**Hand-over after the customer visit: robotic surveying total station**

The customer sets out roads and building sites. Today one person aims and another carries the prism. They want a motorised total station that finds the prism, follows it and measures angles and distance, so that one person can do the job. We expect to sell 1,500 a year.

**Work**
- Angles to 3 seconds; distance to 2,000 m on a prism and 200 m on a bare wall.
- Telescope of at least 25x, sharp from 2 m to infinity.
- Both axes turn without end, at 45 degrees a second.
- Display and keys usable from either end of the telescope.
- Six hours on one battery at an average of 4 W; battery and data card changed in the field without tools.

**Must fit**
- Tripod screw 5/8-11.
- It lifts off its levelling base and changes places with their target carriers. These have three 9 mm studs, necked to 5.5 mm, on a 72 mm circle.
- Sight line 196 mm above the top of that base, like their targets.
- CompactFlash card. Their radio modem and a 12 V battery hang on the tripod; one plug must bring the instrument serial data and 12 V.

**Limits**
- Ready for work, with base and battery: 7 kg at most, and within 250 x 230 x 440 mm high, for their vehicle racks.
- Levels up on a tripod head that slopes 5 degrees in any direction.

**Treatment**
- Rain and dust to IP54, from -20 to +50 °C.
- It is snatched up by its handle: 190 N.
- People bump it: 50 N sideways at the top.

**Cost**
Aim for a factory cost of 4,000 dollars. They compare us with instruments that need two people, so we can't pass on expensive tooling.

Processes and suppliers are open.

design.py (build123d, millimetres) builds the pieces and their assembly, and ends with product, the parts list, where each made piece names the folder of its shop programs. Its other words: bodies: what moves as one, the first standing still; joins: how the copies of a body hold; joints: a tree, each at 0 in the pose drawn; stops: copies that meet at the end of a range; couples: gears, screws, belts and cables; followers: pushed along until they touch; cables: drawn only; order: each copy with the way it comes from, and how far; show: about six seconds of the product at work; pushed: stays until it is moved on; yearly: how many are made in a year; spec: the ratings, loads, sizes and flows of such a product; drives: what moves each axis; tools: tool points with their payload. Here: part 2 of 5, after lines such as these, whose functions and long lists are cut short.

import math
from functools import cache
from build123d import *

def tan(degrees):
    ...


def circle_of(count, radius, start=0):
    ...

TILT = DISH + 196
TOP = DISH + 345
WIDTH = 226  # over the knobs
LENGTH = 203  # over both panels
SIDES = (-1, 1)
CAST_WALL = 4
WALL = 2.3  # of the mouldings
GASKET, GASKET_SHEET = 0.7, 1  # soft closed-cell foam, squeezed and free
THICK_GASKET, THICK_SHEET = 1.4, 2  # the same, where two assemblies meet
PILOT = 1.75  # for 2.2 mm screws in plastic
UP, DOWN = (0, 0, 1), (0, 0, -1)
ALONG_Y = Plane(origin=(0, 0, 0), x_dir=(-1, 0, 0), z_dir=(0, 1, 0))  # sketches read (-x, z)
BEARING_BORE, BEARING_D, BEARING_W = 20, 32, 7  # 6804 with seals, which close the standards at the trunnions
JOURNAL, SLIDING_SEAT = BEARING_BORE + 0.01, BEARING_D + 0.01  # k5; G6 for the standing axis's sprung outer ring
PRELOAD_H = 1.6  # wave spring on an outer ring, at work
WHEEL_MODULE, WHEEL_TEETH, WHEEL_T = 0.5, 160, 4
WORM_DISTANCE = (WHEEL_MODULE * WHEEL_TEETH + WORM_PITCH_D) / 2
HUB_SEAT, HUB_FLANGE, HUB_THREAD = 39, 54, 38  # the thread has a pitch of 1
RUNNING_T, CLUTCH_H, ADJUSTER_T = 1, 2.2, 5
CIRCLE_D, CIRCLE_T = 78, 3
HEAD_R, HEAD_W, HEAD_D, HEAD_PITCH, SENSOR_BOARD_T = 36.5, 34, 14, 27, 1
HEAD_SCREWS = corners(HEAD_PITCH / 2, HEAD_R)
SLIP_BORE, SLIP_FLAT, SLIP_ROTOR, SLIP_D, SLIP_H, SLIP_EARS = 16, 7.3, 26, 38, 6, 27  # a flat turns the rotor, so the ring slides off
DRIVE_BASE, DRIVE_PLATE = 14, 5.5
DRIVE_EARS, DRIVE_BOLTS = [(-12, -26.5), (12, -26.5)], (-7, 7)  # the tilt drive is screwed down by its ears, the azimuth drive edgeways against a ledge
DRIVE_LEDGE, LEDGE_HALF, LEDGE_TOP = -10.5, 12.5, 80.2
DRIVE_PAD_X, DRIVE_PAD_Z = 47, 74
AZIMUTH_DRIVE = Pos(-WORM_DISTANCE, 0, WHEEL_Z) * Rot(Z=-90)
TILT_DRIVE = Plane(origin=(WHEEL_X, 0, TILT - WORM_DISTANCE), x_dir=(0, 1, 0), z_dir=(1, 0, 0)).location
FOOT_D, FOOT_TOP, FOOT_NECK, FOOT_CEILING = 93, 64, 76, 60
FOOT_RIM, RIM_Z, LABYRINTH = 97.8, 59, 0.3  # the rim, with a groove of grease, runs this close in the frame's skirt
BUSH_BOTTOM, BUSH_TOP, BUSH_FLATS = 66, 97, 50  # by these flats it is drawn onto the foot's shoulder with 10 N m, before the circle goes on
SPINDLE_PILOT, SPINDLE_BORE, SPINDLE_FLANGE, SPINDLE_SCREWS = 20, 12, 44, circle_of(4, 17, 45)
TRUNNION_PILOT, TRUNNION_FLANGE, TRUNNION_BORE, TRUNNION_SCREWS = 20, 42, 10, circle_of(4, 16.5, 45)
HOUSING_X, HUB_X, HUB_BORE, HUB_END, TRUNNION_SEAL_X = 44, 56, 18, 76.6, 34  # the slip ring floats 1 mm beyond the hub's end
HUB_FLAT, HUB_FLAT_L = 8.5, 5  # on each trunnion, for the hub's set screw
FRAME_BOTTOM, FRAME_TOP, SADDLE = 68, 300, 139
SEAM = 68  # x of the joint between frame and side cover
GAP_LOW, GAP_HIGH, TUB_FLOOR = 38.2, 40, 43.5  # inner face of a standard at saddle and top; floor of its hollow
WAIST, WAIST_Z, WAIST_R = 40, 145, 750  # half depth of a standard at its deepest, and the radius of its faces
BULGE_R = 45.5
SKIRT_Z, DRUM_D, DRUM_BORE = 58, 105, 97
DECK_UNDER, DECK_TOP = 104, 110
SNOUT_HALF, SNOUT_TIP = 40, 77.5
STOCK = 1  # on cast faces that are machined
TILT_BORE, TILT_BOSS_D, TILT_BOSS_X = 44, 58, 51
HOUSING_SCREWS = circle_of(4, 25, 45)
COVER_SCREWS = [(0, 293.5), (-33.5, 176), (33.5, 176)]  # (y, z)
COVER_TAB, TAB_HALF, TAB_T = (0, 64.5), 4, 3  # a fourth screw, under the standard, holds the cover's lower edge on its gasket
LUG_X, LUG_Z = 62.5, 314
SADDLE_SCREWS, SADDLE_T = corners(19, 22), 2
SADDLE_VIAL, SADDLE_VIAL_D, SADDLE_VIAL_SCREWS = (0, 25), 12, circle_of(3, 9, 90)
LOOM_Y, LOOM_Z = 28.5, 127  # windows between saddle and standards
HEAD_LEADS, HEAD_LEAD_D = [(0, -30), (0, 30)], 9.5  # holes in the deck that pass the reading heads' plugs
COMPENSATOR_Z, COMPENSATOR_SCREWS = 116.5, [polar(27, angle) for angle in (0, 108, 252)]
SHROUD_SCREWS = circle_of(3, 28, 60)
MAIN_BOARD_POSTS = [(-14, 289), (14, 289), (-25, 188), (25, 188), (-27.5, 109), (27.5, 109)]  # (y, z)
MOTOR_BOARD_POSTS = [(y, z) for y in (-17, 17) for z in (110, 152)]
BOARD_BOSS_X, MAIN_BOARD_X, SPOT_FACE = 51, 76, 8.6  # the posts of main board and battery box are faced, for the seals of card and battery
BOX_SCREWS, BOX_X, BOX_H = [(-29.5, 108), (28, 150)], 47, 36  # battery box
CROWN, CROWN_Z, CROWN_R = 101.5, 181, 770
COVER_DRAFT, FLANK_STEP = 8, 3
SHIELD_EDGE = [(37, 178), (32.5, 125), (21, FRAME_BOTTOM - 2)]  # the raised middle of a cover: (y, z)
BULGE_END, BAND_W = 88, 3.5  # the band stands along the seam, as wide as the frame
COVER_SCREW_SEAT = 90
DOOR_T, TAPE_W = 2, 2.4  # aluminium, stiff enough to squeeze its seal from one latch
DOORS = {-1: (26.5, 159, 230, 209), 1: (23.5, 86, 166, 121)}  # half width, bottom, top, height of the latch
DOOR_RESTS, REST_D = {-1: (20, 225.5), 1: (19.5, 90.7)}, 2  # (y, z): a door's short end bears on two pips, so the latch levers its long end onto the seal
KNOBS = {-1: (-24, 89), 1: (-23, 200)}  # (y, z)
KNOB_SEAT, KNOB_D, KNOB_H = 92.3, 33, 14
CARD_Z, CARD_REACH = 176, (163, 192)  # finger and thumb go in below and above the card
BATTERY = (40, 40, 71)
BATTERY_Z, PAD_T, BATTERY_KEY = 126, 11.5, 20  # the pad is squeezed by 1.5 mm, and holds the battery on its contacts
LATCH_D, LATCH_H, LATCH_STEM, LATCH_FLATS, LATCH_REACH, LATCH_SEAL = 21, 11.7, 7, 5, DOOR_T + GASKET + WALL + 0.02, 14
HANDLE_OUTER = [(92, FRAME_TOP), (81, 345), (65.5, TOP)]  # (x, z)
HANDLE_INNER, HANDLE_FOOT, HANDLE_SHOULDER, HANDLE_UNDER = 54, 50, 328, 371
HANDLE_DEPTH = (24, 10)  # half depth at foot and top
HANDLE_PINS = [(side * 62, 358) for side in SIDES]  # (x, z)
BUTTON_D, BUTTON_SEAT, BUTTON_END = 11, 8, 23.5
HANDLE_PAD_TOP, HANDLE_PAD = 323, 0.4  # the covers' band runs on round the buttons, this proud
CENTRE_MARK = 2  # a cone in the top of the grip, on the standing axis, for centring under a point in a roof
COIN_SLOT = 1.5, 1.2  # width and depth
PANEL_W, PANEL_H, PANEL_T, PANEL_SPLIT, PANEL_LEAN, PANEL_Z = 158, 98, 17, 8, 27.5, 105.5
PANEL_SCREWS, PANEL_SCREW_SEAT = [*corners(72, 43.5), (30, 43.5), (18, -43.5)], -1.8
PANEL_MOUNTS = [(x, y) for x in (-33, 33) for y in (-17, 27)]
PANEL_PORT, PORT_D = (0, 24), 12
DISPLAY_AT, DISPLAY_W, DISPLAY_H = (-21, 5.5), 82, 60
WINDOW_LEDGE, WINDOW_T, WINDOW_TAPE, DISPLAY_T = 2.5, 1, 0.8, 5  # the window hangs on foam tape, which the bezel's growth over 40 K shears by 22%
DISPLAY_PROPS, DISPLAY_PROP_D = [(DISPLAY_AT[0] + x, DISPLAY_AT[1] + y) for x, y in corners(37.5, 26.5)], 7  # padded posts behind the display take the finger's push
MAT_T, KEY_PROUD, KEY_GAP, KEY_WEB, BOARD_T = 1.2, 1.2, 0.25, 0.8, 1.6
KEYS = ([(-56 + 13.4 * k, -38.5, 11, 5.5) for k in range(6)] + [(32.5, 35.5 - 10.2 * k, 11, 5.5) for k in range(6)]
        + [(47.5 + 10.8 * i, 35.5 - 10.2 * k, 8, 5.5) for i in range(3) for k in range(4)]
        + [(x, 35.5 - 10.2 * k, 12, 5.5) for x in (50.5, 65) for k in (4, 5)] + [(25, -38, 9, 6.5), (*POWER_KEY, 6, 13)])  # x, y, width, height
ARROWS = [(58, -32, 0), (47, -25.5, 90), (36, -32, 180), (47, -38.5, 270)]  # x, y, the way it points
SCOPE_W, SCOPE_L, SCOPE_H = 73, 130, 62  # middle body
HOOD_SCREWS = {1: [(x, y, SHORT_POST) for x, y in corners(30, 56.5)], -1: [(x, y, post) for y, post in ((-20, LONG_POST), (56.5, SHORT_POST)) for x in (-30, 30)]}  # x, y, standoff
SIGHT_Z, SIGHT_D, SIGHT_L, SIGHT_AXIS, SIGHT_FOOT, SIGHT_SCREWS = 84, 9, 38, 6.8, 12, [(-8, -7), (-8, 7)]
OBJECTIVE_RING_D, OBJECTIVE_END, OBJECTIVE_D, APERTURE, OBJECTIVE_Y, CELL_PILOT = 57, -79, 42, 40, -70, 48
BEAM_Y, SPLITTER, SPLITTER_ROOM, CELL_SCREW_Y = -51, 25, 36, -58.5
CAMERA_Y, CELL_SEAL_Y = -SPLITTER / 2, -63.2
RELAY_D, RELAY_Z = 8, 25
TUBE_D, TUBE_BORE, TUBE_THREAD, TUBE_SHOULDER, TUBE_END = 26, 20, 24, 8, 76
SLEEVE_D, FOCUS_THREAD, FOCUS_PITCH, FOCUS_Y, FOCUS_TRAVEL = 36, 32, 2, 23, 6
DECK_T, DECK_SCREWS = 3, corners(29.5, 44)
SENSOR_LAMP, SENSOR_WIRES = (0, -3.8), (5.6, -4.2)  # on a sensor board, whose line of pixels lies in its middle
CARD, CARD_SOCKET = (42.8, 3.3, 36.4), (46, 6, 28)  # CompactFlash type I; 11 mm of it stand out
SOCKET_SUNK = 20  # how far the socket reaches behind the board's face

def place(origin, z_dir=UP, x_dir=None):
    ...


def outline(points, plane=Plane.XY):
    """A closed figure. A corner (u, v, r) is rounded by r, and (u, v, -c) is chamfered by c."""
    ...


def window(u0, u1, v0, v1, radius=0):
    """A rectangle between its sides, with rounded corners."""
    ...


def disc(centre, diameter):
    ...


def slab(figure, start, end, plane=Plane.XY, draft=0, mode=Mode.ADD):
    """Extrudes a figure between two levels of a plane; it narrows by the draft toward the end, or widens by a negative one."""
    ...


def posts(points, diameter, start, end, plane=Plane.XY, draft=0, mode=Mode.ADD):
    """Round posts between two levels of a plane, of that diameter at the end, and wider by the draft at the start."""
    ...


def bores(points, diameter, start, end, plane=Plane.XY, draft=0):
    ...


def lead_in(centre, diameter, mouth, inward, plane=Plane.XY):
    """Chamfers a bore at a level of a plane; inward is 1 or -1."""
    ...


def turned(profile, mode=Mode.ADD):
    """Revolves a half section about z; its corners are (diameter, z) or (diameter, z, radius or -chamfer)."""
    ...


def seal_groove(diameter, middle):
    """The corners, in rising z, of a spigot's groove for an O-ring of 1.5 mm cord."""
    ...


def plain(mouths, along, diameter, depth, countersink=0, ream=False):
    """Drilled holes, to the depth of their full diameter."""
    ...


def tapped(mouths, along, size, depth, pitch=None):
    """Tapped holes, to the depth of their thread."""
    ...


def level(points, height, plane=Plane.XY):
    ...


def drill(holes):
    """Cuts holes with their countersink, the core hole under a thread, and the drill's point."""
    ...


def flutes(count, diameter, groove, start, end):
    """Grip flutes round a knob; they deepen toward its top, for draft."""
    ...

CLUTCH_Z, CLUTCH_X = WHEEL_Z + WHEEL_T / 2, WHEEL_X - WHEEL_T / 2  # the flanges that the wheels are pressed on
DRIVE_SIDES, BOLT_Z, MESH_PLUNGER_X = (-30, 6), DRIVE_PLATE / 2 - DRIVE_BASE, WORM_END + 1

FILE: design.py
# ---------------------------------------------------------------- tilt axis; z runs outward along it
TRUNNION_FACE = SCOPE_W / 2 + 4
TRUNNION_HOLES = plain(level(TRUNNION_SCREWS, TRUNNION_FACE), DOWN, 3.4, 4.5)
TILT_SLIP_X = MAIN_BOARD_X + BOARD_T


def trunnion(shoulder, end):
    with BuildPart() as shaft:
        turned([(TRUNNION_BORE, SCOPE_W / 2 - 5, -0.5), (TRUNNION_PILOT - 0.03, SCOPE_W / 2 - 5, -0.5), *seal_groove(TRUNNION_PILOT - 0.03, TRUNNION_SEAL_X),
                (TRUNNION_PILOT - 0.03, SCOPE_W / 2), (TRUNNION_FLANGE, SCOPE_W / 2), (TRUNNION_FLANGE, TRUNNION_FACE, -0.4),
                (23.5, TRUNNION_FACE), (23.5, shoulder), (JOURNAL, shoulder), (JOURNAL, HUB_X, -0.3), (HUB_BORE - 0.03, HUB_X), *end])
        slab(window(HUB_FLAT, HUB_BORE, -HUB_BORE, HUB_BORE), HUB_END - HUB_FLAT_L, HUB_END, mode=Mode.SUBTRACT)
        drill(TRUNNION_HOLES)
    return shaft.part


def make_drive_trunnion():
    return trunnion(HOUSING_X + PRELOAD_H, [(HUB_BORE - 0.03, HUB_END, -0.5), (TRUNNION_BORE, HUB_END, -0.5)])


def make_circle_trunnion():
    end = TILT_SLIP_X + SLIP_H
    with BuildPart() as shaft:
        add(trunnion(HOUSING_X, [(HUB_BORE - 0.03, HUB_END, -0.3), (SLIP_BORE - 0.05, HUB_END), (SLIP_BORE - 0.05, end, -0.4), (TRUNNION_BORE, end, -0.5)]))
        slab(window(-9, 9, SLIP_FLAT, 9), HUB_END, end, mode=Mode.SUBTRACT)
    return shaft.part


HOUSING_END = TILT_BOSS_X + 3.5
HOUSING_HOLES = plain(level(HOUSING_SCREWS, HOUSING_END), DOWN, 3.4, 4, countersink=6.72)


def make_bearing_housing():
    lip = HOUSING_X + BEARING_W + PRELOAD_H
    with BuildPart() as housing:
        turned([(BEARING_D, HOUSING_X, -0.4), (TILT_BORE - 0.03, HOUSING_X, -0.5), (TILT_BORE - 0.03, TILT_BOSS_X), (TILT_BOSS_D, TILT_BOSS_X), (TILT_BOSS_D, HOUSING_END), (28, HOUSING_END), (28, lip), (BEARING_D, lip)])
        drill(HOUSING_HOLES)
    return housing.part


HUB_SCREW_X, HUB_BOSS = HUB_END - HUB_FLAT_L / 2, 27
HUB_HOLES = tapped([(HUB_BOSS / 2, 0, HUB_SCREW_X)], (-1, 0, 0), 3, 6)


def make_axis_hub():
    seat = CLUTCH_X + WHEEL_T + RUNNING_T + 0.5
    with BuildPart() as hub:
        turned([(HUB_BORE, HUB_X), (HUB_FLANGE, HUB_X, -0.4), (HUB_FLANGE, CLUTCH_X), (HUB_SEAT - 0.04, CLUTCH_X), (HUB_SEAT - 0.04, seat), (HUB_THREAD - 2, seat), (HUB_THREAD - 2, seat + 2), (HUB_THREAD, seat + 2),
                (HUB_THREAD, seat + 7, -0.6), (HUB_BOSS, seat + 7), (HUB_BOSS, HUB_END, -0.4), (HUB_BORE, HUB_END, -0.3)])
        drill(HUB_HOLES)
    return hub.part


# ---------------------------------------------------------------- angle and tilt sensors
HEAD_HOLES = [(-HEAD_PITCH / 2, 0), (HEAD_PITCH / 2, 0)]


def make_reading_head():
    with BuildPart() as head:
        slab(window(-HEAD_W / 2, HEAD_W / 2, -HEAD_D / 2, HEAD_D / 2, 1.5), 0, 1.5)
        slab(window(-11, 11, -HEAD_D / 2 + 0.1, HEAD_D / 2 - 0.1, 1.5), 0, 5.5, draft=1.5)
        slab(window(-9.8, 9.8, -5.7, 5.7, 0.8), 0, 4.3, draft=1.5, mode=Mode.SUBTRACT)
        slab(window(-5, 5, -3.8, 0.6, 0.5), 4, 5.5, mode=Mode.SUBTRACT)  # the lamp's light goes out here, and comes back from the code to the line sensor
        bores(HEAD_HOLES, 2.3, 0, 1.5)
    return head.part


# The shroud hangs under the frame's deck and shuts the azimuth circle's code face off from the greased gears: its roof closes round the spindle's flange and the heads' noses,
# and its skirt runs 0.5 mm from the whole edge of the glass.
SHROUD_T, SHROUD_BORE, SHROUD_SKIRT, SHROUD_ROOF = 1.2, CIRCLE_D + 1, CLUTCH_Z + 3, BUSH_TOP + 1
SHROUD_SEAT, SHROUD_NOTCH = DECK_UNDER - 2.2, (-11.2, 11.2, HEAD_R - HEAD_D / 2 - 0.2, HEAD_R + HEAD_D / 2, 1.5)


def shroud_room():
    with BuildPart() as room:
        posts([(0, 0)], SHROUD_BORE, SHROUD_SKIRT, SHROUD_ROOF, draft=1)
        posts(SHROUD_SCREWS, 4.6, SHROUD_ROOF, SHROUD_SEAT, draft=1)
    return room.part


def make_circle_shroud():
    with BuildPart() as shroud:
        posts([(0, 0)], SHROUD_BORE + 2 * SHROUD_T, SHROUD_SKIRT, SHROUD_ROOF + SHROUD_T, draft=1)
        posts(SHROUD_SCREWS, 7, SHROUD_ROOF, DECK_UNDER, draft=1)
        add(shroud_room(), mode=Mode.SUBTRACT)
        bores([(0, 0)], SPINDLE_FLANGE + 0.6, SHROUD_ROOF, DECK_UNDER)
        bores(SHROUD_SCREWS, 2.2, SHROUD_SEAT, DECK_UNDER)
        for turn in (0, 180):
            slab(window(*SHROUD_NOTCH).rotate(Axis.Z, turn), SHROUD_ROOF - 0.8, DECK_UNDER, mode=Mode.SUBTRACT)
    return shroud.part


# The compensator is an autocollimator. Lamp and line sensor lie each side of its axis, behind a glass with upright and slanted lines in the lens's focal plane;
# the oil throws the lines back onto the sensor, where both sets shift with one tilt and the slanted ones alone with the other: 0.12 um a second, or 1/67 pixel.
# The pool is 42 mm wide, 14 capillary lengths from middle to wall: at the edge of the stop its meniscus slopes 4 seconds, evenly all round, which blurs the lines by 0.4 um.
CUP_H, OIL_D, OIL_H, CUP_LENS_D, CUP_STOP, CUP_LENS_Z, PATTERN_D, PATTERN_Z = 20, 44, 5, 9, 7.5, 5.8, 20, 17.7
CUP_FLANGE, CUP_NOTCH = 61, 10  # notched for the posts of the saddle cover
CUP_BOARD_Y = SENSOR_LAMP[1] / 2
CUP_HOLES = plain(level(COMPENSATOR_SCREWS, 3), DOWN, 3.4, 3.5) + tapped(level([(x, CUP_BOARD_Y) for x, _ in HEAD_HOLES], CUP_H), DOWN, 2, 6)


def make_compensator_cup():
    pool, room, seat = OIL_D + 0.1, PATTERN_D + 0.1, CUP_LENS_D + 0.1
    with BuildPart() as cup:
        turned([(pool, 0, -0.4), (CUP_FLANGE, 0, -0.4), (CUP_FLANGE, 3), (OIL_D + 3, 3), (OIL_D + 3, OIL_H + 2, -0.4), (34, OIL_H + 2), (34, CUP_H, -0.4), (room, CUP_H, -0.4), (room, PATTERN_Z),
                (16, PATTERN_Z), (16, CUP_LENS_Z + 4), (seat, CUP_LENS_Z + 4, -0.4), (seat, CUP_LENS_Z), (CUP_STOP, CUP_LENS_Z), (CUP_STOP, OIL_H), (pool, OIL_H)])
        bores(SADDLE_SCREWS, CUP_NOTCH, 0, 3)
        drill(CUP_HOLES)
    return cup.part


# ---------------------------------------------------------------- frame
def half_depth(z, inset=0):
    return WAIST - WAIST_R + math.sqrt((WAIST_R - inset) ** 2 - (z - WAIST_Z) ** 2)


def standard_outline(inset=0, bulge=True, beyond=0):
    """A standard seen from the side: (y, z)."""
    heights = FRAME_BOTTOM + inset - beyond, WAIST_Z, FRAME_TOP - inset + beyond
    with BuildSketch() as figure:
        with BuildLine():
            back, front = [ThreePointArc(*[(side * half_depth(z, inset), z) for z in heights]) for side in SIDES]
            Line(back @ 0, front @ 0)
            Line(back @ 1, front @ 1)
        make_face()
        if bulge:
            with Locations(Pos(0, TILT) * Rot(Z=90)):
                Circle(BULGE_R - inset)
    return figure.sketch


PANEL_Y = LENGTH / 2 - PANEL_H / 2 * math.sin(math.radians(PANEL_LEAN))
PANELS = [Rot(Z=turn) * Pos(0, -PANEL_Y, PANEL_Z) * Rot(X=90 - PANEL_LEAN) for turn in (0, 180)]
PANEL_SEATS = [Plane(panel * Pos(Z=-PANEL_T)) for panel in PANELS]


def snout_y(z):
    """How far the panel's seat lies from the axis at that height."""
    seat = PANEL_SEATS[0].origin
    return -seat.Y - (z - seat.Z) * tan(PANEL_LEAN)


@cache
def tub(side):
    """The hollow of a standard, with the windows that lead inward from it."""
    with BuildPart() as room:
        slab(standard_outline(CAST_WALL - 0.2), side * (SEAM + STOCK), side * TUB_FLOOR, Plane.YZ, draft=1.5)
        fillet([edge for edge in room.edges() if abs(edge.center().X) < SEAM], 1.5)
        posts([(0, TILT)], TILT_BORE - 3, side * (TILT_BOSS_X + STOCK), side * (GAP_LOW - 1), Plane.YZ, draft=2)
        for y in (-LOOM_Y, LOOM_Y):
            slab(window(y - 5.5, y + 5.5, LOOM_Z - 7, LOOM_Z + 7, 3), side * (TUB_FLOOR + 1.5), side * 33, Plane.YZ, draft=3)
        half = 32 if side < 0 else 27  # the left one lets the azimuth drive in
        slab(window(-half, half, FRAME_BOTTOM + CAST_WALL - 0.2, DECK_UNDER + 2.4, 2), side * (SEAM + STOCK), side * 28, Plane.YZ, draft=1.5)
    return room.part


@cache
def drum_room():
    with BuildPart() as room:
        posts([(0, 0)], DRUM_BORE - 2.4, SKIRT_Z, DECK_UNDER + 1.5, draft=1.5)
        fillet(room.edges().sort_by(Axis.Z)[-1], 2)
    return room.part


@cache
def saddle_room():
    with BuildPart() as room:
        slab(window(-35, 35, -37, 37, 4), SADDLE, DECK_TOP, draft=1.5)
        fillet(room.edges().group_by(Axis.Z)[0], 2)
    return room.part


@cache
def frame_shell():
    tip_z = PANEL_SEATS[0].origin.Z - (SNOUT_TIP + PANEL_SEATS[0].origin.Y) / tan(PANEL_LEAN)
    with BuildPart() as shell:
        for side in SIDES:
            slab(standard_outline(), side * (GAP_LOW - 1), side * (SEAM + STOCK), Plane.YZ)
        slab(outline([(-GAP_LOW, SADDLE), (GAP_LOW, SADDLE), (GAP_HIGH, FRAME_TOP), (-GAP_HIGH, FRAME_TOP)]), -60, 60, Plane.XZ, mode=Mode.SUBTRACT)
        with BuildPart() as snouts:  # the sloping seats of the panels
            slab(outline([(-SNOUT_TIP, FRAME_BOTTOM), (SNOUT_TIP, FRAME_BOTTOM), (SNOUT_TIP, tip_z), (snout_y(SADDLE), SADDLE), (-snout_y(SADDLE), SADDLE), (-SNOUT_TIP, tip_z)]), -45, 45, Plane.YZ)
            plan = [(SNOUT_HALF + 2, 0), (SNOUT_HALF, SNOUT_TIP), (-SNOUT_HALF, SNOUT_TIP), (-SNOUT_HALF - 2, 0), (-SNOUT_HALF, -SNOUT_TIP), (SNOUT_HALF, -SNOUT_TIP)]
            slab(outline(plan), FRAME_BOTTOM, SADDLE, mode=Mode.INTERSECT)
            for side in SIDES:
                with BuildPart(mode=Mode.SUBTRACT):
                    slab(outline([(-27, 72), (27, 72), (27, 90, 3), (36.5, 90, 2), (36.5, 112, 2), (27, 112, 3), (27, 135.5, 3), (-27, 135.5, 3), (-27, 112, 3), (-36.5, 112, 2), (-36.5, 90, 2), (-27, 90, 3)]),
                         side * SNOUT_TIP, side * 41, Plane.XZ, draft=2)
        turned([(0, SKIRT_Z), (DRUM_D - 0.6, SKIRT_Z), (DRUM_D, FRAME_BOTTOM), (DRUM_D, DECK_UNDER + 3), (80, DECK_TOP + 4), (0, DECK_TOP + 4)])
        for side in SIDES:
            slab(window(-9, 9, 117, 129, 3), side * 47, side * 33, Plane.XZ, draft=2, mode=Mode.SUBTRACT)  # for the panel's loom
            with BuildPart():  # lug for the handle
                slab(window(side * (LUG_X - 6), side * (SEAM - 0.2), -5.3, 5.3, 1), FRAME_TOP, LUG_Z + 6, draft=1)
        add([tub(-1), tub(1), drum_room(), saddle_room()], mode=Mode.SUBTRACT)
    return shell.part


LEDGE_X = DRIVE_LEDGE - WORM_DISTANCE


@cache
def frame_casting():
    with BuildPart() as frame:
        add(frame_shell())
        for side in SIDES:
            floor = side * TUB_FLOOR
            posts([(0, TILT)], TILT_BOSS_D, floor, side * (TILT_BOSS_X + STOCK), Plane.YZ, draft=3)
            bores([(0, TILT)], TILT_BORE - 3, side * (TILT_BOSS_X + STOCK), side * (GAP_LOW - 1), Plane.YZ, draft=2)
            for y, z in COVER_SCREWS:
                ends = (y - 3.75, y + 3.75, z - 3.75, z + 4.5) if y == 0 else (y - math.copysign(3.75, y), y + math.copysign(4.2, y), z - 3.75, z + 3.75)
                slab(window(*ends, 2.5), side * (SEAM + STOCK), floor, Plane.YZ, draft=-1)
            slab(window(side * 50, side * (SEAM + STOCK), -TAB_HALF - 0.5, TAB_HALF + 0.5), FRAME_BOTTOM, COVER_TAB[1] - TAB_HALF, draft=3)  # for the cover's tab
        posts([(y, TILT + z) for y, z in HEAD_SCREWS], 6, -TUB_FLOOR, -TILT_BOSS_X - STOCK, Plane.YZ, draft=3)
        posts(MOTOR_BOARD_POSTS, 7, -TUB_FLOOR, -BOARD_BOSS_X, Plane.YZ, draft=3)
        posts(MAIN_BOARD_POSTS, 7, -TUB_FLOOR, -BOARD_BOSS_X - STOCK, Plane.YZ, draft=3)
        posts(BOX_SCREWS, 7, TUB_FLOOR, BOX_X + STOCK, Plane.YZ, draft=3)
        slab(window(-19, 19, TILT - WORM_DISTANCE - 31, TILT - WORM_DISTANCE + 2, 4), TUB_FLOOR, DRIVE_PAD_X + STOCK, Plane.YZ, draft=5)
        with BuildPart():  # pad and ledge for the azimuth drive
            slab(window(-LEDGE_HALF, LEDGE_HALF, FRAME_BOTTOM + 2, DRIVE_PAD_Z + 1.4, 1), -TUB_FLOOR, -SEAM - STOCK, Plane.YZ, draft=1.5)
            slab(window(-LEDGE_HALF, LEDGE_HALF, FRAME_BOTTOM + 2, LEDGE_TOP + 0.3, 1), -TUB_FLOOR, LEDGE_X - STOCK, Plane.YZ, draft=1.5)
            add(drum_room(), mode=Mode.SUBTRACT)
        posts([(0, 0)], 46, DECK_UNDER + 1.5, DECK_UNDER - STOCK, draft=5)
        posts(HEAD_SCREWS + SHROUD_SCREWS, 6, DECK_UNDER + 1.5, DECK_UNDER - STOCK, draft=5)
        posts(SADDLE_SCREWS, 7, DECK_TOP, SADDLE + GASKET, draft=1.5)
        posts(COMPENSATOR_SCREWS, 7, DECK_TOP, COMPENSATOR_Z, draft=2)
    return frame.part


def frame_holes():
    holes = plain(level(SPINDLE_SCREWS, DECK_TOP), DOWN, 4.5, 8, countersink=9.2) + plain(level(HEAD_LEADS, DECK_TOP), DOWN, HEAD_LEAD_D, 6)
    holes += tapped(level(SADDLE_SCREWS, SADDLE + GASKET), DOWN, 3, 8) + tapped(level(COMPENSATOR_SCREWS, COMPENSATOR_Z), DOWN, 3, 7)
    holes += tapped(level(HEAD_SCREWS + SHROUD_SCREWS, DECK_UNDER), UP, 2, 4.5) + tapped(level([(y, TILT + z) for y, z in HEAD_SCREWS], -TILT_BOSS_X, Plane.YZ), (1, 0, 0), 2, 5)
    holes += tapped(level(MAIN_BOARD_POSTS + MOTOR_BOARD_POSTS, -BOARD_BOSS_X, Plane.YZ), (1, 0, 0), 3, 6.8)
    holes += tapped(level(BOX_SCREWS, BOX_X, Plane.YZ), (-1, 0, 0), 3, 5)
    holes += tapped([(TILT_DRIVE * Pos(u, w, -DRIVE_BASE)).position for u, w in DRIVE_EARS], (-1, 0, 0), 3, 5.4)
    holes += tapped([(AZIMUTH_DRIVE * Pos(u, DRIVE_LEDGE, BOLT_Z)).position for u in DRIVE_BOLTS], (1, 0, 0), 3, 8.5)
    for side in SIDES:
        holes += tapped(level([(y, TILT + z) for y, z in HOUSING_SCREWS], side * TILT_BOSS_X, Plane.YZ), (-side, 0, 0), 3, 7.5)
        holes += tapped(level([*COVER_SCREWS, COVER_TAB], side * SEAM, Plane.YZ), (-side, 0, 0), 2.5, 10)
        holes += plain([(side * LUG_X, -5.3, LUG_Z)], (0, 1, 0), 5.1, 12)
    for seat in PANEL_SEATS:
        holes += tapped(level(PANEL_MOUNTS, 0, seat), -seat.z_dir, 3, 6.5)
    return holes


def make_frame():
    with BuildPart() as frame:
        add(frame_casting())
        for side in SIDES:
            slab(window(-60, 60, SKIRT_Z, TOP), side * SEAM, side * (SEAM + 2), Plane.YZ, mode=Mode.SUBTRACT)
            bores([(0, TILT)], TILT_BOSS_D + 2, side * TILT_BOSS_X, side * (TILT_BOSS_X + 2), Plane.YZ)
            lead_in((0, TILT), TILT_BORE, side * TILT_BOSS_X, -side, Plane.YZ)
        bores([(0, TILT)], TILT_BORE, -SEAM, SEAM, Plane.YZ)
        bores([(y, TILT + z) for y, z in HEAD_SCREWS], 10, -TILT_BOSS_X, -TILT_BOSS_X - 2, Plane.YZ)
        bores(MAIN_BOARD_POSTS, SPOT_FACE, -BOARD_BOSS_X, -BOARD_BOSS_X - 2, Plane.YZ)
        bores(BOX_SCREWS, SPOT_FACE, BOX_X, BOX_X + 2, Plane.YZ)
        slab(window(-22, 22, TILT - WORM_DISTANCE - 34, TILT - WORM_DISTANCE + 5, 5), DRIVE_PAD_X, DRIVE_PAD_X + 2, Plane.YZ, mode=Mode.SUBTRACT)
        slab(window(-24, 24, DRIVE_PAD_Z, DRIVE_PAD_Z + 12, 5), -SEAM, LEDGE_X, Plane.YZ, mode=Mode.SUBTRACT)
        bores([(0, 0)], FOOT_RIM + 2 * LABYRINTH, SKIRT_Z, FOOT_TOP + 1)
        bores([(0, 0)], 90, DECK_UNDER - 2, DECK_UNDER)
        bores([(0, 0)], SPINDLE_PILOT, DECK_UNDER, DECK_TOP)
        lead_in((0, 0), SPINDLE_PILOT, DECK_UNDER, 1)
        drill(frame_holes())
    return frame.part


def saddle_outline(inset=0):
    return window(-GAP_LOW + 0.6 + inset, GAP_LOW - 0.6 - inset, -WAIST + inset, WAIST - inset, 3)


def make_saddle_gasket():
    with BuildPart() as gasket:
        slab(saddle_outline(), 0, GASKET_SHEET)
        slab(saddle_outline(3.2), 0, GASKET_SHEET, mode=Mode.SUBTRACT)
    return gasket.part


def make_saddle_cover():
    with BuildPart() as cover:
        slab(saddle_outline(), 0, SADDLE_T)
        bores([SADDLE_VIAL], SADDLE_VIAL_D + 0.4, 0, SADDLE_T)
        bores([(SADDLE_VIAL[0] + x, SADDLE_VIAL[1] + y) for x, y in SADDLE_VIAL_SCREWS], 2.2, 0, SADDLE_T)
        bores(SADDLE_SCREWS, 3.4, 0, SADDLE_T)
    return cover.part


# ---------------------------------------------------------------- side covers, doors, knobs
def crown_x(z, inset=0):
    return CROWN - CROWN_R + math.sqrt((CROWN_R - inset) ** 2 - (z - CROWN_Z) ** 2)


def crown_outline(inset, bottom, top, draft=0):
    """All that lies inside the crown of the right cover, seen from the front: (x, z)."""
    start, lean = SEAM - 5, 25 * tan(draft)
    with BuildSketch() as figure:
        with BuildLine():
            arc = ThreePointArc(*[(crown_x(z, inset), z) for z in (bottom + lean, CROWN_Z, top - lean)])
            Polyline(arc @ 1, (start, top + lean / 5), (start, bottom - lean / 5), arc @ 0)
        make_face()
    return figure.sketch


def flank_outline(side, inset):
    """The lower corner of a cover, which lies a step below its middle: (y, z)."""
    with BuildSketch() as figure:
        with BuildLine():
            edge = ThreePointArc(*[(side * (y - inset), z) for y, z in SHIELD_EDGE])
            Polyline(edge @ 1, (side * 50, SHIELD_EDGE[-1][1]), (side * 50, SHIELD_EDGE[0][1]), edge @ 0)
        make_face()
    return figure.sketch


def door_outline(side, grow=0):
    half, bottom, top, _ = DOORS[side]
    return window(-half - grow, half + grow, bottom - grow, top + grow, 2 + grow)

@cache
def cover_body(side, inset=0):
    """The solid shape of a side cover, drawn on +x; with an inset, the room inside it."""
    start = SEAM + GASKET - (0.5 if inset else 0)
    with BuildPart() as body:
        slab(standard_outline(inset, bulge=False, beyond=12), start, CROWN + 2, Plane.YZ, draft=COVER_DRAFT)
        slab(crown_outline(inset, FRAME_BOTTOM + inset, FRAME_TOP - inset, draft=0.8), -60, 60, Plane.XZ, mode=Mode.INTERSECT)
        fillet([edge for edge in body.edges() if edge.length > 150 and edge.center().X > BULGE_END], 3.2 - inset)
        with BuildPart() as bulge:
            posts([(0, TILT)], 2 * (BULGE_R - 2.75 - inset * 0.87), start, BULGE_END - inset, Plane.YZ, draft=COVER_DRAFT)
            fillet(bulge.edges().filter_by(GeomType.CIRCLE).sort_by(Axis.X)[-1], 3.2 - inset)
        if not inset:
            with BuildPart():  # band
                slab(standard_outline(-0.1, beyond=12), start, start + BAND_W, Plane.YZ, draft=0.8)
                slab(crown_outline(0, FRAME_BOTTOM, FRAME_TOP, draft=0.8), -60, 60, Plane.XZ, mode=Mode.INTERSECT)
        for figure, depth in [(flank_outline(-1, inset), FLANK_STEP), (flank_outline(1, inset), FLANK_STEP), (door_outline(side, 0.4 + inset), DOOR_T + GASKET)]:
            with BuildPart(mode=Mode.SUBTRACT):
                slab(figure, BULGE_END - 4, CROWN + 2, Plane.YZ, draft=0)
                slab(crown_outline(depth + inset, SKIRT_Z, FRAME_TOP), -60, 60, Plane.XZ, mode=Mode.SUBTRACT)
        bores([KNOBS[side]], 27 + 2 * inset, CROWN + 2, KNOB_SEAT - inset, Plane.YZ, draft=6)
        if side > 0:
            bores([KNOBS[side]], KNOB_D + 1.4 + 2 * inset, CROWN + 2, WIDTH / 2 - KNOB_H - 0.8 - inset, Plane.YZ, draft=6)
    return body.part


def cover_notches(grow=0):
    """Pockets for the screw heads: a round one at the top, open ones at the edges."""
    with BuildPart() as notches:
        for y, z in COVER_SCREWS:
            half = 2.9 + grow
            figure = window(y - math.copysign(half, y), math.copysign(45, y), z - half, z + half, half - 0.3) if y else disc((y, z), 2 * half)
            slab(figure, CROWN + 1, COVER_SCREW_SEAT - grow, Plane.YZ, draft=1)
    return notches.part


def cover_openings(side):
    """What is cut through the floor of the door's recess: (y, z)."""
    latch = DOORS[side][3]
    if side > 0:
        return [window(-BATTERY[1] / 2 - 0.7, BATTERY[1] / 2 + 0.7, BATTERY_Z - BATTERY[2] / 2 - 1, BATTERY_Z + BATTERY[2] / 2 + 1, 5)]
    return [window(-23.5, 23.5, *CARD_REACH, 2), window(-4.6, 4.6, latch - 10, latch + 10, 4)]


TAB_SEAT = SEAM + GASKET + TAB_T
BOX_INSIDE = BATTERY[1] / 2 + 0.3, BATTERY[2] / 2 + 0.3
BOX_BAY, BOX_WALL = (23.5, 12.5), 2.8  # each side a bay gives the latch's bar its room: half width and half height
COLLAR_X, DOOR_FLOOR = BOX_X + BOX_H + THICK_GASKET, DOOR_T + GASKET + WALL


def compartment_outline(grow=0):
    """The battery's room: (y, z)."""
    (half, high), latch = BOX_INSIDE, DOORS[1][3]
    right = [(half + grow, BATTERY_Z - high - grow, 2 + grow), (half + grow, latch - BOX_BAY[1] - grow, 0.8), (BOX_BAY[0] + grow, latch - BOX_BAY[1] - grow, 1.5),
             (BOX_BAY[0] + grow, latch + BOX_BAY[1] + grow, 1.5), (half + grow, latch + BOX_BAY[1] + grow, 0.8), (half + grow, BATTERY_Z + high + grow, 2 + grow)]
    return outline(right + [(-y, z, radius) for y, z, radius in right[::-1]])


def door_rests(side):
    """They stand on the floor of the door's recess, as high as the squeezed seal, less room for the door's paint."""
    y, z = DOOR_RESTS[side]
    with BuildPart() as rests:
        posts([(-y, z), (y, z)], REST_D, crown_x(z, DOOR_FLOOR - WALL / 2), crown_x(z), Plane.YZ, draft=1)
        slab(crown_outline(DOOR_T + 0.1, SKIRT_Z, FRAME_TOP), -60, 60, Plane.XZ, mode=Mode.INTERSECT)
    return rests.part


def battery_collar():
    """It reaches in from the right cover to the rim of the battery box."""
    with BuildPart() as collar:
        slab(compartment_outline(2.3), COLLAR_X, CROWN, Plane.YZ, draft=-0.6)
        slab(compartment_outline(0.9), COLLAR_X, CROWN, Plane.YZ, draft=0.6, mode=Mode.SUBTRACT)
        slab(crown_outline(DOOR_FLOOR - WALL / 2, SKIRT_Z, FRAME_TOP), -60, 60, Plane.XZ, mode=Mode.INTERSECT)
    return collar.part


@cache
def side_cover(side):
    with BuildPart() as cover:
        add(cover_body(side))
        with BuildPart(mode=Mode.SUBTRACT):
            add(cover_body(side, WALL))
            add(cover_notches(2), mode=Mode.SUBTRACT)
            for y, z in COVER_SCREWS:  # screw posts, tied to the wall
                ends = (y - math.copysign(2.9, y), math.copysign(45, y), z - 2.9, z + 2.9) if y else (-2.9, 2.9, z - 2.9, z + 9)
                slab(window(*ends, 2.6), SEAM + GASKET, COVER_SCREW_SEAT, Plane.YZ, draft=-0.7, mode=Mode.SUBTRACT)
        add(cover_notches(), mode=Mode.SUBTRACT)
        slab(window(-TAB_HALF, TAB_HALF, COVER_TAB[1] - TAB_HALF, FRAME_BOTTOM + 1.8, 1.5), SEAM + GASKET, TAB_SEAT, Plane.YZ, draft=1)
        posts([*COVER_SCREWS, COVER_TAB], 5.1, SEAM + GASKET, SEAM, Plane.YZ)  # they stand on the frame, and set the gasket's squeeze
        bores(COVER_SCREWS, 2.8, SEAM, COVER_SCREW_SEAT, Plane.YZ, draft=0.6)
        bores([COVER_TAB], 2.8, SEAM, TAB_SEAT, Plane.YZ, draft=0.6)
        bores([KNOBS[side]], 7.2, KNOB_SEAT - WALL, KNOB_SEAT, Plane.YZ)
        add(door_rests(side))
        for figure in cover_openings(side):
            slab(figure, COVER_SCREW_SEAT + 0.5, CROWN, Plane.YZ, mode=Mode.SUBTRACT)
        if side < 0:
            bores([(0, TILT)], 1.4, CROWN, crown_x(TILT) - 0.6, Plane.YZ)  # mark of the tilt axis, for the height tape
        else:
            add(battery_collar())
    return cover.part


def make_right_cover():
    return side_cover(1)


def make_left_cover():
    with BuildPart() as cover:
        add(mirror(side_cover(-1), Plane.YZ, mode=Mode.PRIVATE))
    return cover.part


def make_battery_gasket():
    with BuildPart() as gasket:
        slab(compartment_outline(3.6), 0, THICK_SHEET)
        slab(compartment_outline(0.5), 0, THICK_SHEET, mode=Mode.SUBTRACT)
    return gasket.part


# The card's well is cemented inside the left cover, behind the card's opening and the latch, and its floor is sealed to the socket's mouth
SOCKET_MOUTH = MAIN_BOARD_X + BOARD_T + CARD_SOCKET[2] - SOCKET_SUNK
WELL_X, WELL_T, WELL_HALF, WELL_ENDS = SOCKET_MOUTH + THICK_GASKET, 1.6, 24, (CARD_REACH[0] - 0.5, DOORS[-1][3] + 11)


def card_slot(grow):
    return window(-CARD[0] / 2 - grow, CARD[0] / 2 + grow, CARD_Z - CARD[1] / 2 - grow, CARD_Z + CARD[1] / 2 + grow, grow)


def make_card_well():
    rim = WELL_T + 0.4
    with BuildPart() as well:
        slab(window(-WELL_HALF - rim, WELL_HALF + rim, WELL_ENDS[0] - rim, WELL_ENDS[1] + rim, 2 + rim), WELL_X, CROWN, Plane.YZ, draft=1)
        slab(window(-WELL_HALF, WELL_HALF, *WELL_ENDS, 2), WELL_X + WELL_T, CROWN, Plane.YZ, draft=-1, mode=Mode.SUBTRACT)
        slab(card_slot(0.5), WELL_X, WELL_X + WELL_T, Plane.YZ, mode=Mode.SUBTRACT)
        slab(crown_outline(DOOR_FLOOR, SKIRT_Z, FRAME_TOP), -60, 60, Plane.XZ, mode=Mode.INTERSECT)
    return well.part


def make_card_gasket():
    with BuildPart() as gasket:
        slab(card_slot(3.5), 0, THICK_SHEET)
        slab(card_slot(0.2), 0, THICK_SHEET, mode=Mode.SUBTRACT)
    return gasket.part


def make_cover_gasket():
    with BuildPart() as gasket:
        with BuildSketch():
            add(standard_outline(0.2))
            add(standard_outline(3.6), mode=Mode.SUBTRACT)
            with Locations(*COVER_SCREWS):
                Circle(5.65)
                Circle(2.6, mode=Mode.SUBTRACT)
        extrude(amount=GASKET_SHEET)
    return gasket.part


def on_crown(side, z):
    """A place on a cover's crown, with z outward."""
    return place((side * crown_x(z), 0, z), (side * (crown_x(z) - CROWN + CROWN_R), 0, z - CROWN_Z), (0, side, 0))


def door_curve(inset):
    """All that lies under the crown, less the inset, as the latch sees it: (y, z)."""
    sag = CROWN_R - inset - math.sqrt((CROWN_R - inset) ** 2 - 60 ** 2)
    with BuildSketch() as figure:
        with BuildLine():
            arc = ThreePointArc((-60, -inset - sag), (0, -inset), (60, -inset - sag))
            Polyline(arc @ 1, (60, -40), (-60, -40), arc @ 0)
        make_face()
    return figure.sketch


def door(side):
    half, bottom, top, latch = DOORS[side]
    with BuildPart() as plate:
        slab(window(-half, half, bottom - latch, top - latch, 2), -6, 1)
        slab(door_curve(0), -40, 40, Plane.YZ, mode=Mode.INTERSECT)
        slab(door_curve(DOOR_T), -40, 40, Plane.YZ, mode=Mode.SUBTRACT)
        bores([(0, 0)], LATCH_STEM + 0.3, -4, 1)
    return plate.part


def make_card_lid():
    return door(-1)


def make_battery_door():
    return door(1)


def door_seal(side):
    """Foam tape round the inside of a door."""
    half, bottom, top, latch = DOORS[side]
    with BuildPart() as tape:
        for inset, mode in ((0.1, Mode.ADD), (0.1 + TAPE_W, Mode.SUBTRACT)):
            slab(window(inset - half, half - inset, bottom - latch + inset, top - latch - inset, 1.9), -6, 0, mode=mode)
        slab(door_curve(DOOR_T), -40, 40, Plane.YZ, mode=Mode.INTERSECT)
        slab(door_curve(DOOR_T + GASKET_SHEET), -40, 40, Plane.YZ, mode=Mode.SUBTRACT)
    return tape.part


def make_latch_knob():
    radius = LATCH_D / 2
    with BuildPart() as knob:
        turned([(0, 0), (LATCH_D, 0), (LATCH_D - 0.1, 2), (LATCH_D - 7, LATCH_H, 3), (0, LATCH_H)])
        with BuildSketch(Plane.YZ):  # finger hollows each side of the wing
            with BuildLine():
                hollow = ThreePointArc((1.9, LATCH_H + 1), (4.4, 5), (radius + 1, 1.8))
                Polyline(hollow @ 1, (radius + 1, LATCH_H + 1), hollow @ 0)
            make_face()
            mirror(about=Plane.YZ)
        extrude(amount=radius + 1, both=True, mode=Mode.SUBTRACT)
        turned([(LATCH_SEAL - 0.4, 0), (LATCH_SEAL + 3.8, 0), (LATCH_SEAL + 3.7, 1.1), (LATCH_SEAL - 0.3, 1.1)], Mode.SUBTRACT)  # for the O-ring
        turned([(LATCH_STEM + 0.1, 0), (11.8, 0), (11.6, 2.2), (LATCH_STEM + 0.3, 2.2)], Mode.SUBTRACT)  # cored out
        for side in SIDES:
            slab(window(side * 3.7, side * 5.6, -1.5, 1.5, 0.5), 2.2, 7, draft=1, mode=Mode.SUBTRACT)
        posts([(0, 0)], LATCH_STEM - 0.1, 0, -LATCH_REACH - 1.4, draft=0.6)
        with BuildSketch(Plane.XY.offset(-LATCH_REACH)):  # the square that turns the bar
            Circle(LATCH_STEM)
            Rectangle(LATCH_FLATS, LATCH_FLATS, mode=Mode.SUBTRACT)
        extrude(amount=-2, mode=Mode.SUBTRACT)
        bores([(0, 0)], PILOT - 0.2, -LATCH_REACH - 1.4, 8, draft=0.55)
    return knob.part


BAR_REACH, BAR_HALF, BAR_EDGE, BAR_RAMP = 9, 4.2, 1, 20  # the short bar, with its ramps along its sides
TIP_REACH, TIP_HALF, TIP_EDGE, TIP_RAMP, BAR_HUB = 23.5, 2, 0.6, 25, 10  # the long bar is wide at its hub, and has its ramps across its tips


def latch_bar(figure, half, edge, ramp, across):
    with BuildPart() as bar:
        with BuildSketch():
            add(figure)
            RectangleRounded(LATCH_FLATS + 0.2, LATCH_FLATS + 0.2, 0.3, mode=Mode.SUBTRACT)
        extrude(amount=1.5)
        top = half - (1.5 - edge) / tan(ramp)  # the ramps draw the door onto its seal
        slab(outline([(-half, 0), (half, 0), (half, edge), (top, 1.5), (-top, 1.5), (-half, edge)]), -30, 30, across, mode=Mode.INTERSECT)
    return bar.part


def make_short_latch_bar():
    return latch_bar(window(-BAR_REACH, BAR_REACH, -BAR_HALF, BAR_HALF, 3), BAR_HALF, BAR_EDGE, BAR_RAMP, Plane.YZ)


def make_long_latch_bar():
    arm = [(TIP_REACH, -TIP_HALF, 1.5), (TIP_REACH, TIP_HALF, 1.5), (0, BAR_HUB, 8)]
    return latch_bar(outline(arm + [(-u, -v, radius) for u, v, radius in arm]), TIP_REACH, TIP_EDGE, TIP_RAMP, Plane.XZ)


KNOB_NECK = WIDTH / 2 - KNOB_H - KNOB_SEAT - 1
KNOB_BORE, KNOB_BORE_END, KNOB_SCREW_Z, SHAFT_FLAT = 6.05, 11.5, 6.5, 1.5  # for the encoder's 6 mm shaft
KNOB_HOLES = tapped([(0, KNOB_D / 2, KNOB_SCREW_Z)], (0, -1, 0), 3, KNOB_D / 2 - 1.5)


@cache
def drive_knob_moulding():
    floor = KNOB_H - WALL
    with BuildPart() as knob:
        turned([(0, KNOB_H), (KNOB_D - 0.6, KNOB_H, 2), (KNOB_D, 0), (KNOB_D - 4.4, 0), (KNOB_D - 4.9, floor), (24.4, floor), (24, -KNOB_NECK), (20.6, -KNOB_NECK), (20.2, floor),
                (10, floor), (9.7, 2), (5.7, 2), (5.5, floor), (0, floor)])
        flutes(44, KNOB_D - 0.2, 1.1, 0, KNOB_H)
        slab(window(-3, 3, 3.5, 11), floor, 2.5, draft=0.7)  # rib for the set screw
    return knob.part


def make_drive_knob():
    with BuildPart() as knob:
        add(drive_knob_moulding())
        bores([(0, 0)], KNOB_BORE, 2, KNOB_BORE_END)
        drill(KNOB_HOLES)
    return knob.part


CONTACT_AT, CONTACT_SIZE = (-9, 11), (16, 8)


def make_battery_box():
    x, middle = BOX_INSIDE[0], Pos(Y=-BATTERY_Z)
    with BuildPart() as box:
        slab(compartment_outline(BOX_WALL).moved(middle), 0, BOX_H, draft=0.6)
        for u, z in BOX_SCREWS:
            slab(window(math.copysign(x + 1, u), u + math.copysign(3.8, u), z - BATTERY_Z - 4.5, z - BATTERY_Z + 4.5, 1), 0, 2)
        slab(compartment_outline().moved(middle), 2, BOX_H, draft=-0.6, mode=Mode.SUBTRACT)
        slab(window(x - 1.5, x + 1, BATTERY_KEY - 1, BATTERY_KEY + 1), 2, 34, draft=0.6)  # lets the battery in one way round only
        bores([(u, z - BATTERY_Z) for u, z in BOX_SCREWS], 3.4, 0, 2)
        with Locations((*CONTACT_AT, 1)):
            Box(CONTACT_SIZE[0] + 0.2, CONTACT_SIZE[1] + 0.2, 2, mode=Mode.SUBTRACT)
    return box.part


# ---------------------------------------------------------------- handle
def handle_outline(inset):
    """The handle seen from the front: (x, z)."""
    foot, top, under = FRAME_TOP + inset, TOP - inset, HANDLE_UNDER + inset
    outer = [(x - inset * 1.03 + (0.3 * inset if z == TOP else -0.2 * inset if z == FRAME_TOP else 0), min(max(z, foot), top)) for x, z in HANDLE_OUTER]
    inner = [(HANDLE_FOOT + inset, foot), (HANDLE_INNER + inset, HANDLE_SHOULDER), (HANDLE_INNER + inset, under)]
    with BuildSketch() as figure:
        with BuildLine():
            for side in SIDES:
                ThreePointArc(*[(side * x, z) for x, z in outer])
            Line((-outer[-1][0], top), outer[-1])
            Polyline(outer[0], *inner, *[(-x, z) for x, z in inner[::-1]], (-outer[0][0], foot))
        make_face()
        fillet([v for v in figure.vertices() if abs(v.Y - under) < 0.01], 4 + inset)
        fillet([v for v in figure.vertices() if abs(v.Y - HANDLE_SHOULDER) < 0.01], 40)
    return figure.sketch


@cache
def handle_body(inset=0):
    """The solid shape of the handle's front half; with an inset, the room inside it."""
    foot, top = HANDLE_DEPTH[0] - inset, HANDLE_DEPTH[1] - inset
    with BuildPart() as body:
        slab(handle_outline(inset), -0.5 if inset else 0, foot + 1, Plane.XZ, draft=0.8)
        slab(outline([(1, FRAME_TOP - 1), (-foot, FRAME_TOP - 1), (-top, TOP - inset - 0.5, 10 - inset), (1, TOP - inset - 0.05)]), -100, 100, Plane.YZ, mode=Mode.INTERSECT)
        for side in SIDES:  # the legs follow the side covers' taper
            flank = Plane(origin=(side * SEAM, -foot, FRAME_TOP - 1), z_dir=(side * tan(COVER_DRAFT), -1, (foot - top) / (TOP - FRAME_TOP)))
            split(bisect_by=flank, keep=Keep.BOTTOM)
        if not inset:
            front = [edge for edge in body.edges() if max(v.Y for v in edge.vertices()) < -5 and FRAME_TOP + 1 < edge.center().Z < HANDLE_UNDER + 1]
            fillet([edge for edge in front if abs(edge.center().X) < HANDLE_INNER + 1], 3.4)
            fillet([edge for edge in body.edges() if max(v.Y for v in edge.vertices()) < -5 and edge.center().X * edge.center().X > 78 ** 2 and edge.length > 40], 3)
    return body.part


def handle_pads():
    """The raised fields round the buttons."""
    inner, outer, foot = HANDLE_FOOT - HANDLE_PAD, SEAM + GASKET + BAND_W, HANDLE_DEPTH[0] + HANDLE_PAD
    lean = (HANDLE_DEPTH[0] - HANDLE_DEPTH[1]) / (TOP - FRAME_TOP)
    shoulder = inner + (HANDLE_INNER - HANDLE_FOOT) * (HANDLE_PAD_TOP - FRAME_TOP) / (HANDLE_SHOULDER - FRAME_TOP) - HANDLE_PAD
    with BuildPart() as pads:
        for side in SIDES:
            slab(outline([(side * inner, FRAME_TOP), (side * outer, FRAME_TOP), (side * outer, HANDLE_PAD_TOP, 8), (side * shoulder, HANDLE_PAD_TOP, 1.5)]), 0, foot + 1, Plane.XZ, draft=0.8)
        split(bisect_by=Plane(origin=(0, -foot, FRAME_TOP - 1), z_dir=(0, -1, lean)), keep=Keep.BOTTOM)
    return pads.part


@cache
def make_handle_half():
    buttons = [(side * LUG_X, LUG_Z) for side in SIDES]
    with BuildPart() as half:
        add([handle_body(), handle_pads()])
        with BuildPart(mode=Mode.SUBTRACT):
            add(handle_body(WALL))
            posts(buttons, BUTTON_D + 4, HANDLE_DEPTH[0], 5.4, Plane.XZ, draft=0.7, mode=Mode.SUBTRACT)
            posts(HANDLE_PINS, 4.6, HANDLE_DEPTH[0], 0, Plane.XZ, draft=0.7, mode=Mode.SUBTRACT)
            for side in SIDES:  # webs from the bosses to the inner wall
                slab(window(side * HANDLE_FOOT, side * (LUG_X - 5), LUG_Z - 3.5, LUG_Z + 3.5), 5.4, HANDLE_DEPTH[0], Plane.XZ, draft=-0.7, mode=Mode.SUBTRACT)
        for side in SIDES:
            slab(window(side * (LUG_X - 6.3), side * (SEAM + 0.2), FRAME_TOP - 1, FRAME_TOP + 4), 0, 5.5, Plane.XZ, draft=1, mode=Mode.SUBTRACT)  # for the frame's lug
        bores(buttons, BUTTON_D + 0.2, HANDLE_DEPTH[0], BUTTON_SEAT, Plane.XZ, draft=0.7)
        bores(buttons, 5.2, 0, BUTTON_SEAT, Plane.XZ)
        posts(HANDLE_PINS[:1], 2.4, 0, -2.5, Plane.XZ)  # a pin and a hole locate the two halves for welding
        bores(HANDLE_PINS[1:], 2.5, 0, 3, Plane.XZ)
        bores([(0, 0)], CENTRE_MARK - 1.6, TOP + 0.2, TOP - 0.8, draft=45)
    return half.part


def make_handle_bolt():
    with BuildPart() as bolt:
        turned([(0, -BUTTON_END), (BUTTON_D, -BUTTON_END, 1.2), (BUTTON_D, -BUTTON_SEAT, -0.3), (5, -BUTTON_SEAT), (5, BUTTON_SEAT + 7, -0.5), (0, BUTTON_SEAT + 7)])
        slab(window(-BUTTON_D, BUTTON_D, -COIN_SLOT[0] / 2, COIN_SLOT[0] / 2), -BUTTON_END, COIN_SLOT[1] - BUTTON_END, mode=Mode.SUBTRACT)
    return bolt.part


def make_handle_nut():
    with BuildPart() as nut:
        turned([(0, BUTTON_SEAT), (BUTTON_D, BUTTON_SEAT, -0.3), (BUTTON_D, BUTTON_END, 1.2), (0, BUTTON_END)])
        drill(tapped([(0, 0, BUTTON_SEAT)], UP, 5, 9))
        slab(window(-BUTTON_D, BUTTON_D, -COIN_SLOT[0] / 2, COIN_SLOT[0] / 2), BUTTON_END, BUTTON_END - COIN_SLOT[1], mode=Mode.SUBTRACT)
    return nut.part


# ---------------------------------------------------------------- control panels
def panel_outline(inset=0):
    return window(-PANEL_W / 2 + inset, PANEL_W / 2 - inset, -PANEL_H / 2 + inset, PANEL_H / 2 - inset, 5 - min(inset, 3))


def display_outline(grow=0, radius=1.5):
    x, y = DISPLAY_AT
    return window(x - DISPLAY_W / 2 - grow, x + DISPLAY_W / 2 + grow, y - DISPLAY_H / 2 - grow, y + DISPLAY_H / 2 + grow, radius)


def key_outlines(grow=0):
    with BuildSketch() as keys:
        for x, y, width, height in KEYS:
            with Locations((x, y)):
                SlotOverall(max(width, height) + 2 * grow, min(width, height) + 2 * grow, rotation=90 * (height > width))
        for x, y, angle in ARROWS:
            add(outline([(*corner, 1.3 + grow) for corner in circle_of(3, 5.6 + 2 * grow, angle)]).moved(Pos(x, y)))
    return keys.sketch


KEY_CENTRES = [key[:2] for key in KEYS + ARROWS]
KEY_BOARD_Z = -WALL - MAT_T + 0.15 - BOARD_T  # the mat is squeezed a little


@cache
def make_panel_front():
    with BuildPart() as front:
        slab(panel_outline(), GASKET - PANEL_SPLIT, 0, draft=2)
        fillet(front.edges().group_by(Axis.Z)[-1], 1.5)
        slab(panel_outline(1.9), GASKET - PANEL_SPLIT, -WALL, draft=2, mode=Mode.SUBTRACT)
        posts(PANEL_SCREWS, 6, -WALL, KEY_BOARD_Z + BOARD_T)
        bores(PANEL_SCREWS, 4.6, 0, PANEL_SCREW_SEAT)
        bores(PANEL_SCREWS, 2.3, 0, -PANEL_SPLIT)
        slab(display_outline(1, 2.5), 0, -WALL, draft=23, mode=Mode.SUBTRACT)
        slab(key_outlines(KEY_GAP), -WALL, 0, mode=Mode.SUBTRACT)
    return front.part


@cache
def make_key_mat():
    with BuildPart() as mat:
        slab(panel_outline(2.5), -MAT_T, 0)
        slab(display_outline(3), -MAT_T, 0, mode=Mode.SUBTRACT)
        for x, y in PANEL_SCREWS:  # notches for the screw bosses
            sides = (x - 3.2, x + 3.2) if abs(x) < 60 else (x - math.copysign(3.2, x), math.copysign(90, x))
            slab(window(*sides, y - math.copysign(3.2, y), math.copysign(60, y), 3), -MAT_T, 0, mode=Mode.SUBTRACT)
        slab(key_outlines(), 0, WALL + KEY_PROUD)
        slab(key_outlines(KEY_WEB), -MAT_T, -0.4, mode=Mode.SUBTRACT)  # each key hangs in a thin web
        posts(KEY_CENTRES, 3.8, -0.4, -0.6)  # contacts, 0.45 over the board, printed with carbon ink
    return mat.part


def panel_seal():
    """Foam tape on the rim of a panel's back."""
    with BuildPart() as tape:
        slab(panel_outline(0.1), 0, GASKET_SHEET)
        slab(panel_outline(0.1 + TAPE_W), 0, GASKET_SHEET, mode=Mode.SUBTRACT)
    return tape.part


def window_seal():
    """Foam tape between the bezel's ledge and the window."""
    with BuildPart() as tape:
        slab(display_outline(WINDOW_LEDGE, 0.5), 0, WINDOW_TAPE)
        slab(display_outline(WINDOW_LEDGE - TAPE_W), 0, WINDOW_TAPE, mode=Mode.SUBTRACT)
    return tape.part


WINDOW_Z = -WALL - WINDOW_TAPE - WINDOW_T
DISPLAY_Z = WINDOW_Z - DISPLAY_T
PANEL_BACK_HOLES = tapped(level(PANEL_SCREWS, KEY_BOARD_Z), DOWN, 2, 6.5) + plain(level(PANEL_MOUNTS, -PANEL_T + 2.5), DOWN, 3.4, 4)
KEY_BOARD_PROPS = [(40, 10), (58, -10), (41, -22), (-22, -43), (-70, 0), (-22, 43)]


@cache
def panel_back_casting():
    with BuildPart() as back:
        slab(panel_outline(), -PANEL_SPLIT, -PANEL_T, draft=5)
        fillet(back.edges().group_by(Axis.Z)[0], 2.5)
        slab(panel_outline(2.5), -PANEL_SPLIT, -PANEL_T + 2.5, draft=5, mode=Mode.SUBTRACT)
        fillet(back.edges(Select.LAST).group_by(Axis.Z)[0], 1.5)
        posts(PANEL_SCREWS, 5.4, -PANEL_T + 2.4, KEY_BOARD_Z, draft=2.5)
        posts(KEY_BOARD_PROPS, 3, -PANEL_T + 2.4, KEY_BOARD_Z, draft=3)
        posts(DISPLAY_PROPS, DISPLAY_PROP_D, -PANEL_T + 2.4, DISPLAY_Z - THICK_GASKET, draft=5)
        bores([PANEL_PORT], PORT_D, -PANEL_T + 2.5, -PANEL_T, draft=5)
    return back.part


@cache
def make_panel_back():
    with BuildPart() as back:
        add(panel_back_casting())
        drill(PANEL_BACK_HOLES)
    return back.part


# ---------------------------------------------------------------- telescope
def scope_outline(inset=0):
    return window(-SCOPE_W / 2 + inset, SCOPE_W / 2 - inset, -SCOPE_L / 2 + inset, SCOPE_L / 2 - inset, max(4 - inset, 1.5))


@cache
def scope_casting():
    top, front, rear = SCOPE_H / 2 + STOCK, -SCOPE_L / 2, SCOPE_L / 2
    with BuildPart() as body:
        for side in SIDES:
            slab(scope_outline(-0.3), 0, side * top, draft=0.7)
            with BuildPart(mode=Mode.SUBTRACT):
                slab(scope_outline(3.2), side * top, side * 2, draft=1.5)
                for x in SIDES:
                    slab(window(x * 26.8, x * 40, -24, 24, 3), 0, side * top, draft=1.5, mode=Mode.SUBTRACT)  # seats of the trunnions
                    for y, back, ahead in [(-44, 4, 4), (44, 4, 4), (-57, 9, 4), (57, 4, 9)]:
                        slab(window(x * 25.3, x * 40, y - back, y + ahead, 2), 0, side * top, draft=1.5, mode=Mode.SUBTRACT)  # screw posts
        with BuildPart():  # the optical tube
            revolve(outline([(0, front + 2), (CELL_PILOT / 2 + 3.5, front + 2), (CELL_PILOT / 2 + 3.5, -44), (21.5, -32), (21.5, rear - 2), (0, rear - 2)]), Axis.Y)
        bores([(0, 0)], CELL_PILOT - 3.2, front - 1, -46, ALONG_Y, draft=1.5)
        bores([(0, 0)], SPLITTER_ROOM - 4, -46, -1, ALONG_Y, draft=1.5)
        bores([(0, 0)], TUBE_THREAD - 4, -1, TUBE_SHOULDER + 1, ALONG_Y, draft=1.5)
        bores([(0, 0)], SLEEVE_D - 4.5, rear + 1, TUBE_SHOULDER + 1, ALONG_Y, draft=1.5)
    return body.part


def scope_holes():
    top = SCOPE_H / 2
    holes = plain([(0, CAMERA_Y, 22)], DOWN, 16, 7)
    for side in SIDES:
        holes += tapped(level(DECK_SCREWS, side * top), (0, 0, -side), 3, 7) + tapped(level([screw[:2] for screw in HOOD_SCREWS[side]], side * top), (0, 0, -side), 2.5, 7.2)
        holes += plain([(0, BEAM_Y, side * 28)], (0, 0, -side), 7, 6) + tapped([(0, CELL_SCREW_Y, side * 27.5)], (0, 0, -side), 3, 4)
        holes += tapped(level(TRUNNION_SCREWS, side * SCOPE_W / 2, Plane.YZ), (-side, 0, 0), 3, 7)
    return holes


def make_telescope_body():
    front, rear = -SCOPE_L / 2, SCOPE_L / 2
    with BuildPart() as body:
        add(scope_casting())
        for side in SIDES:
            slab(scope_outline(-2), side * SCOPE_H / 2, side * SCOPE_H, mode=Mode.SUBTRACT)
            bores([(0, 0)], TRUNNION_FLANGE + 1, side * SCOPE_W / 2, side * SCOPE_W, Plane.YZ)
            bores([(0, 0)], TRUNNION_PILOT, side * SCOPE_W / 2, side * 23, Plane.YZ)
            lead_in((0, 0), TRUNNION_PILOT, side * SCOPE_W / 2, -side, Plane.YZ)
        bores([(0, 0)], OBJECTIVE_RING_D + 1, front, front - 2, ALONG_Y)
        bores([(0, 0)], CELL_PILOT, front, -45, ALONG_Y)
        bores([(0, 0)], SPLITTER_ROOM, front, 0, ALONG_Y)
        bores([(0, 0)], TUBE_THREAD, 0, TUBE_SHOULDER, ALONG_Y)
        bores([(0, 0)], SLEEVE_D + 0.3, TUBE_SHOULDER, rear + 1, ALONG_Y)
        bores([(0, BEAM_Y)], RELAY_D + 0.1, RELAY_Z, SCOPE_H / 2)
        lead_in((0, 0), CELL_PILOT, front, 1, ALONG_Y)
        lead_in((0, 0), SLEEVE_D + 0.3, rear, -1, ALONG_Y)
        drill(scope_holes())
    return body.part


def sight_recess(grow=0):
    return window(-12 - grow, 5.5 + grow, -SIGHT_FOOT - 0.6 - grow, SIGHT_FOOT + 0.6 + grow, 1.5 + grow)
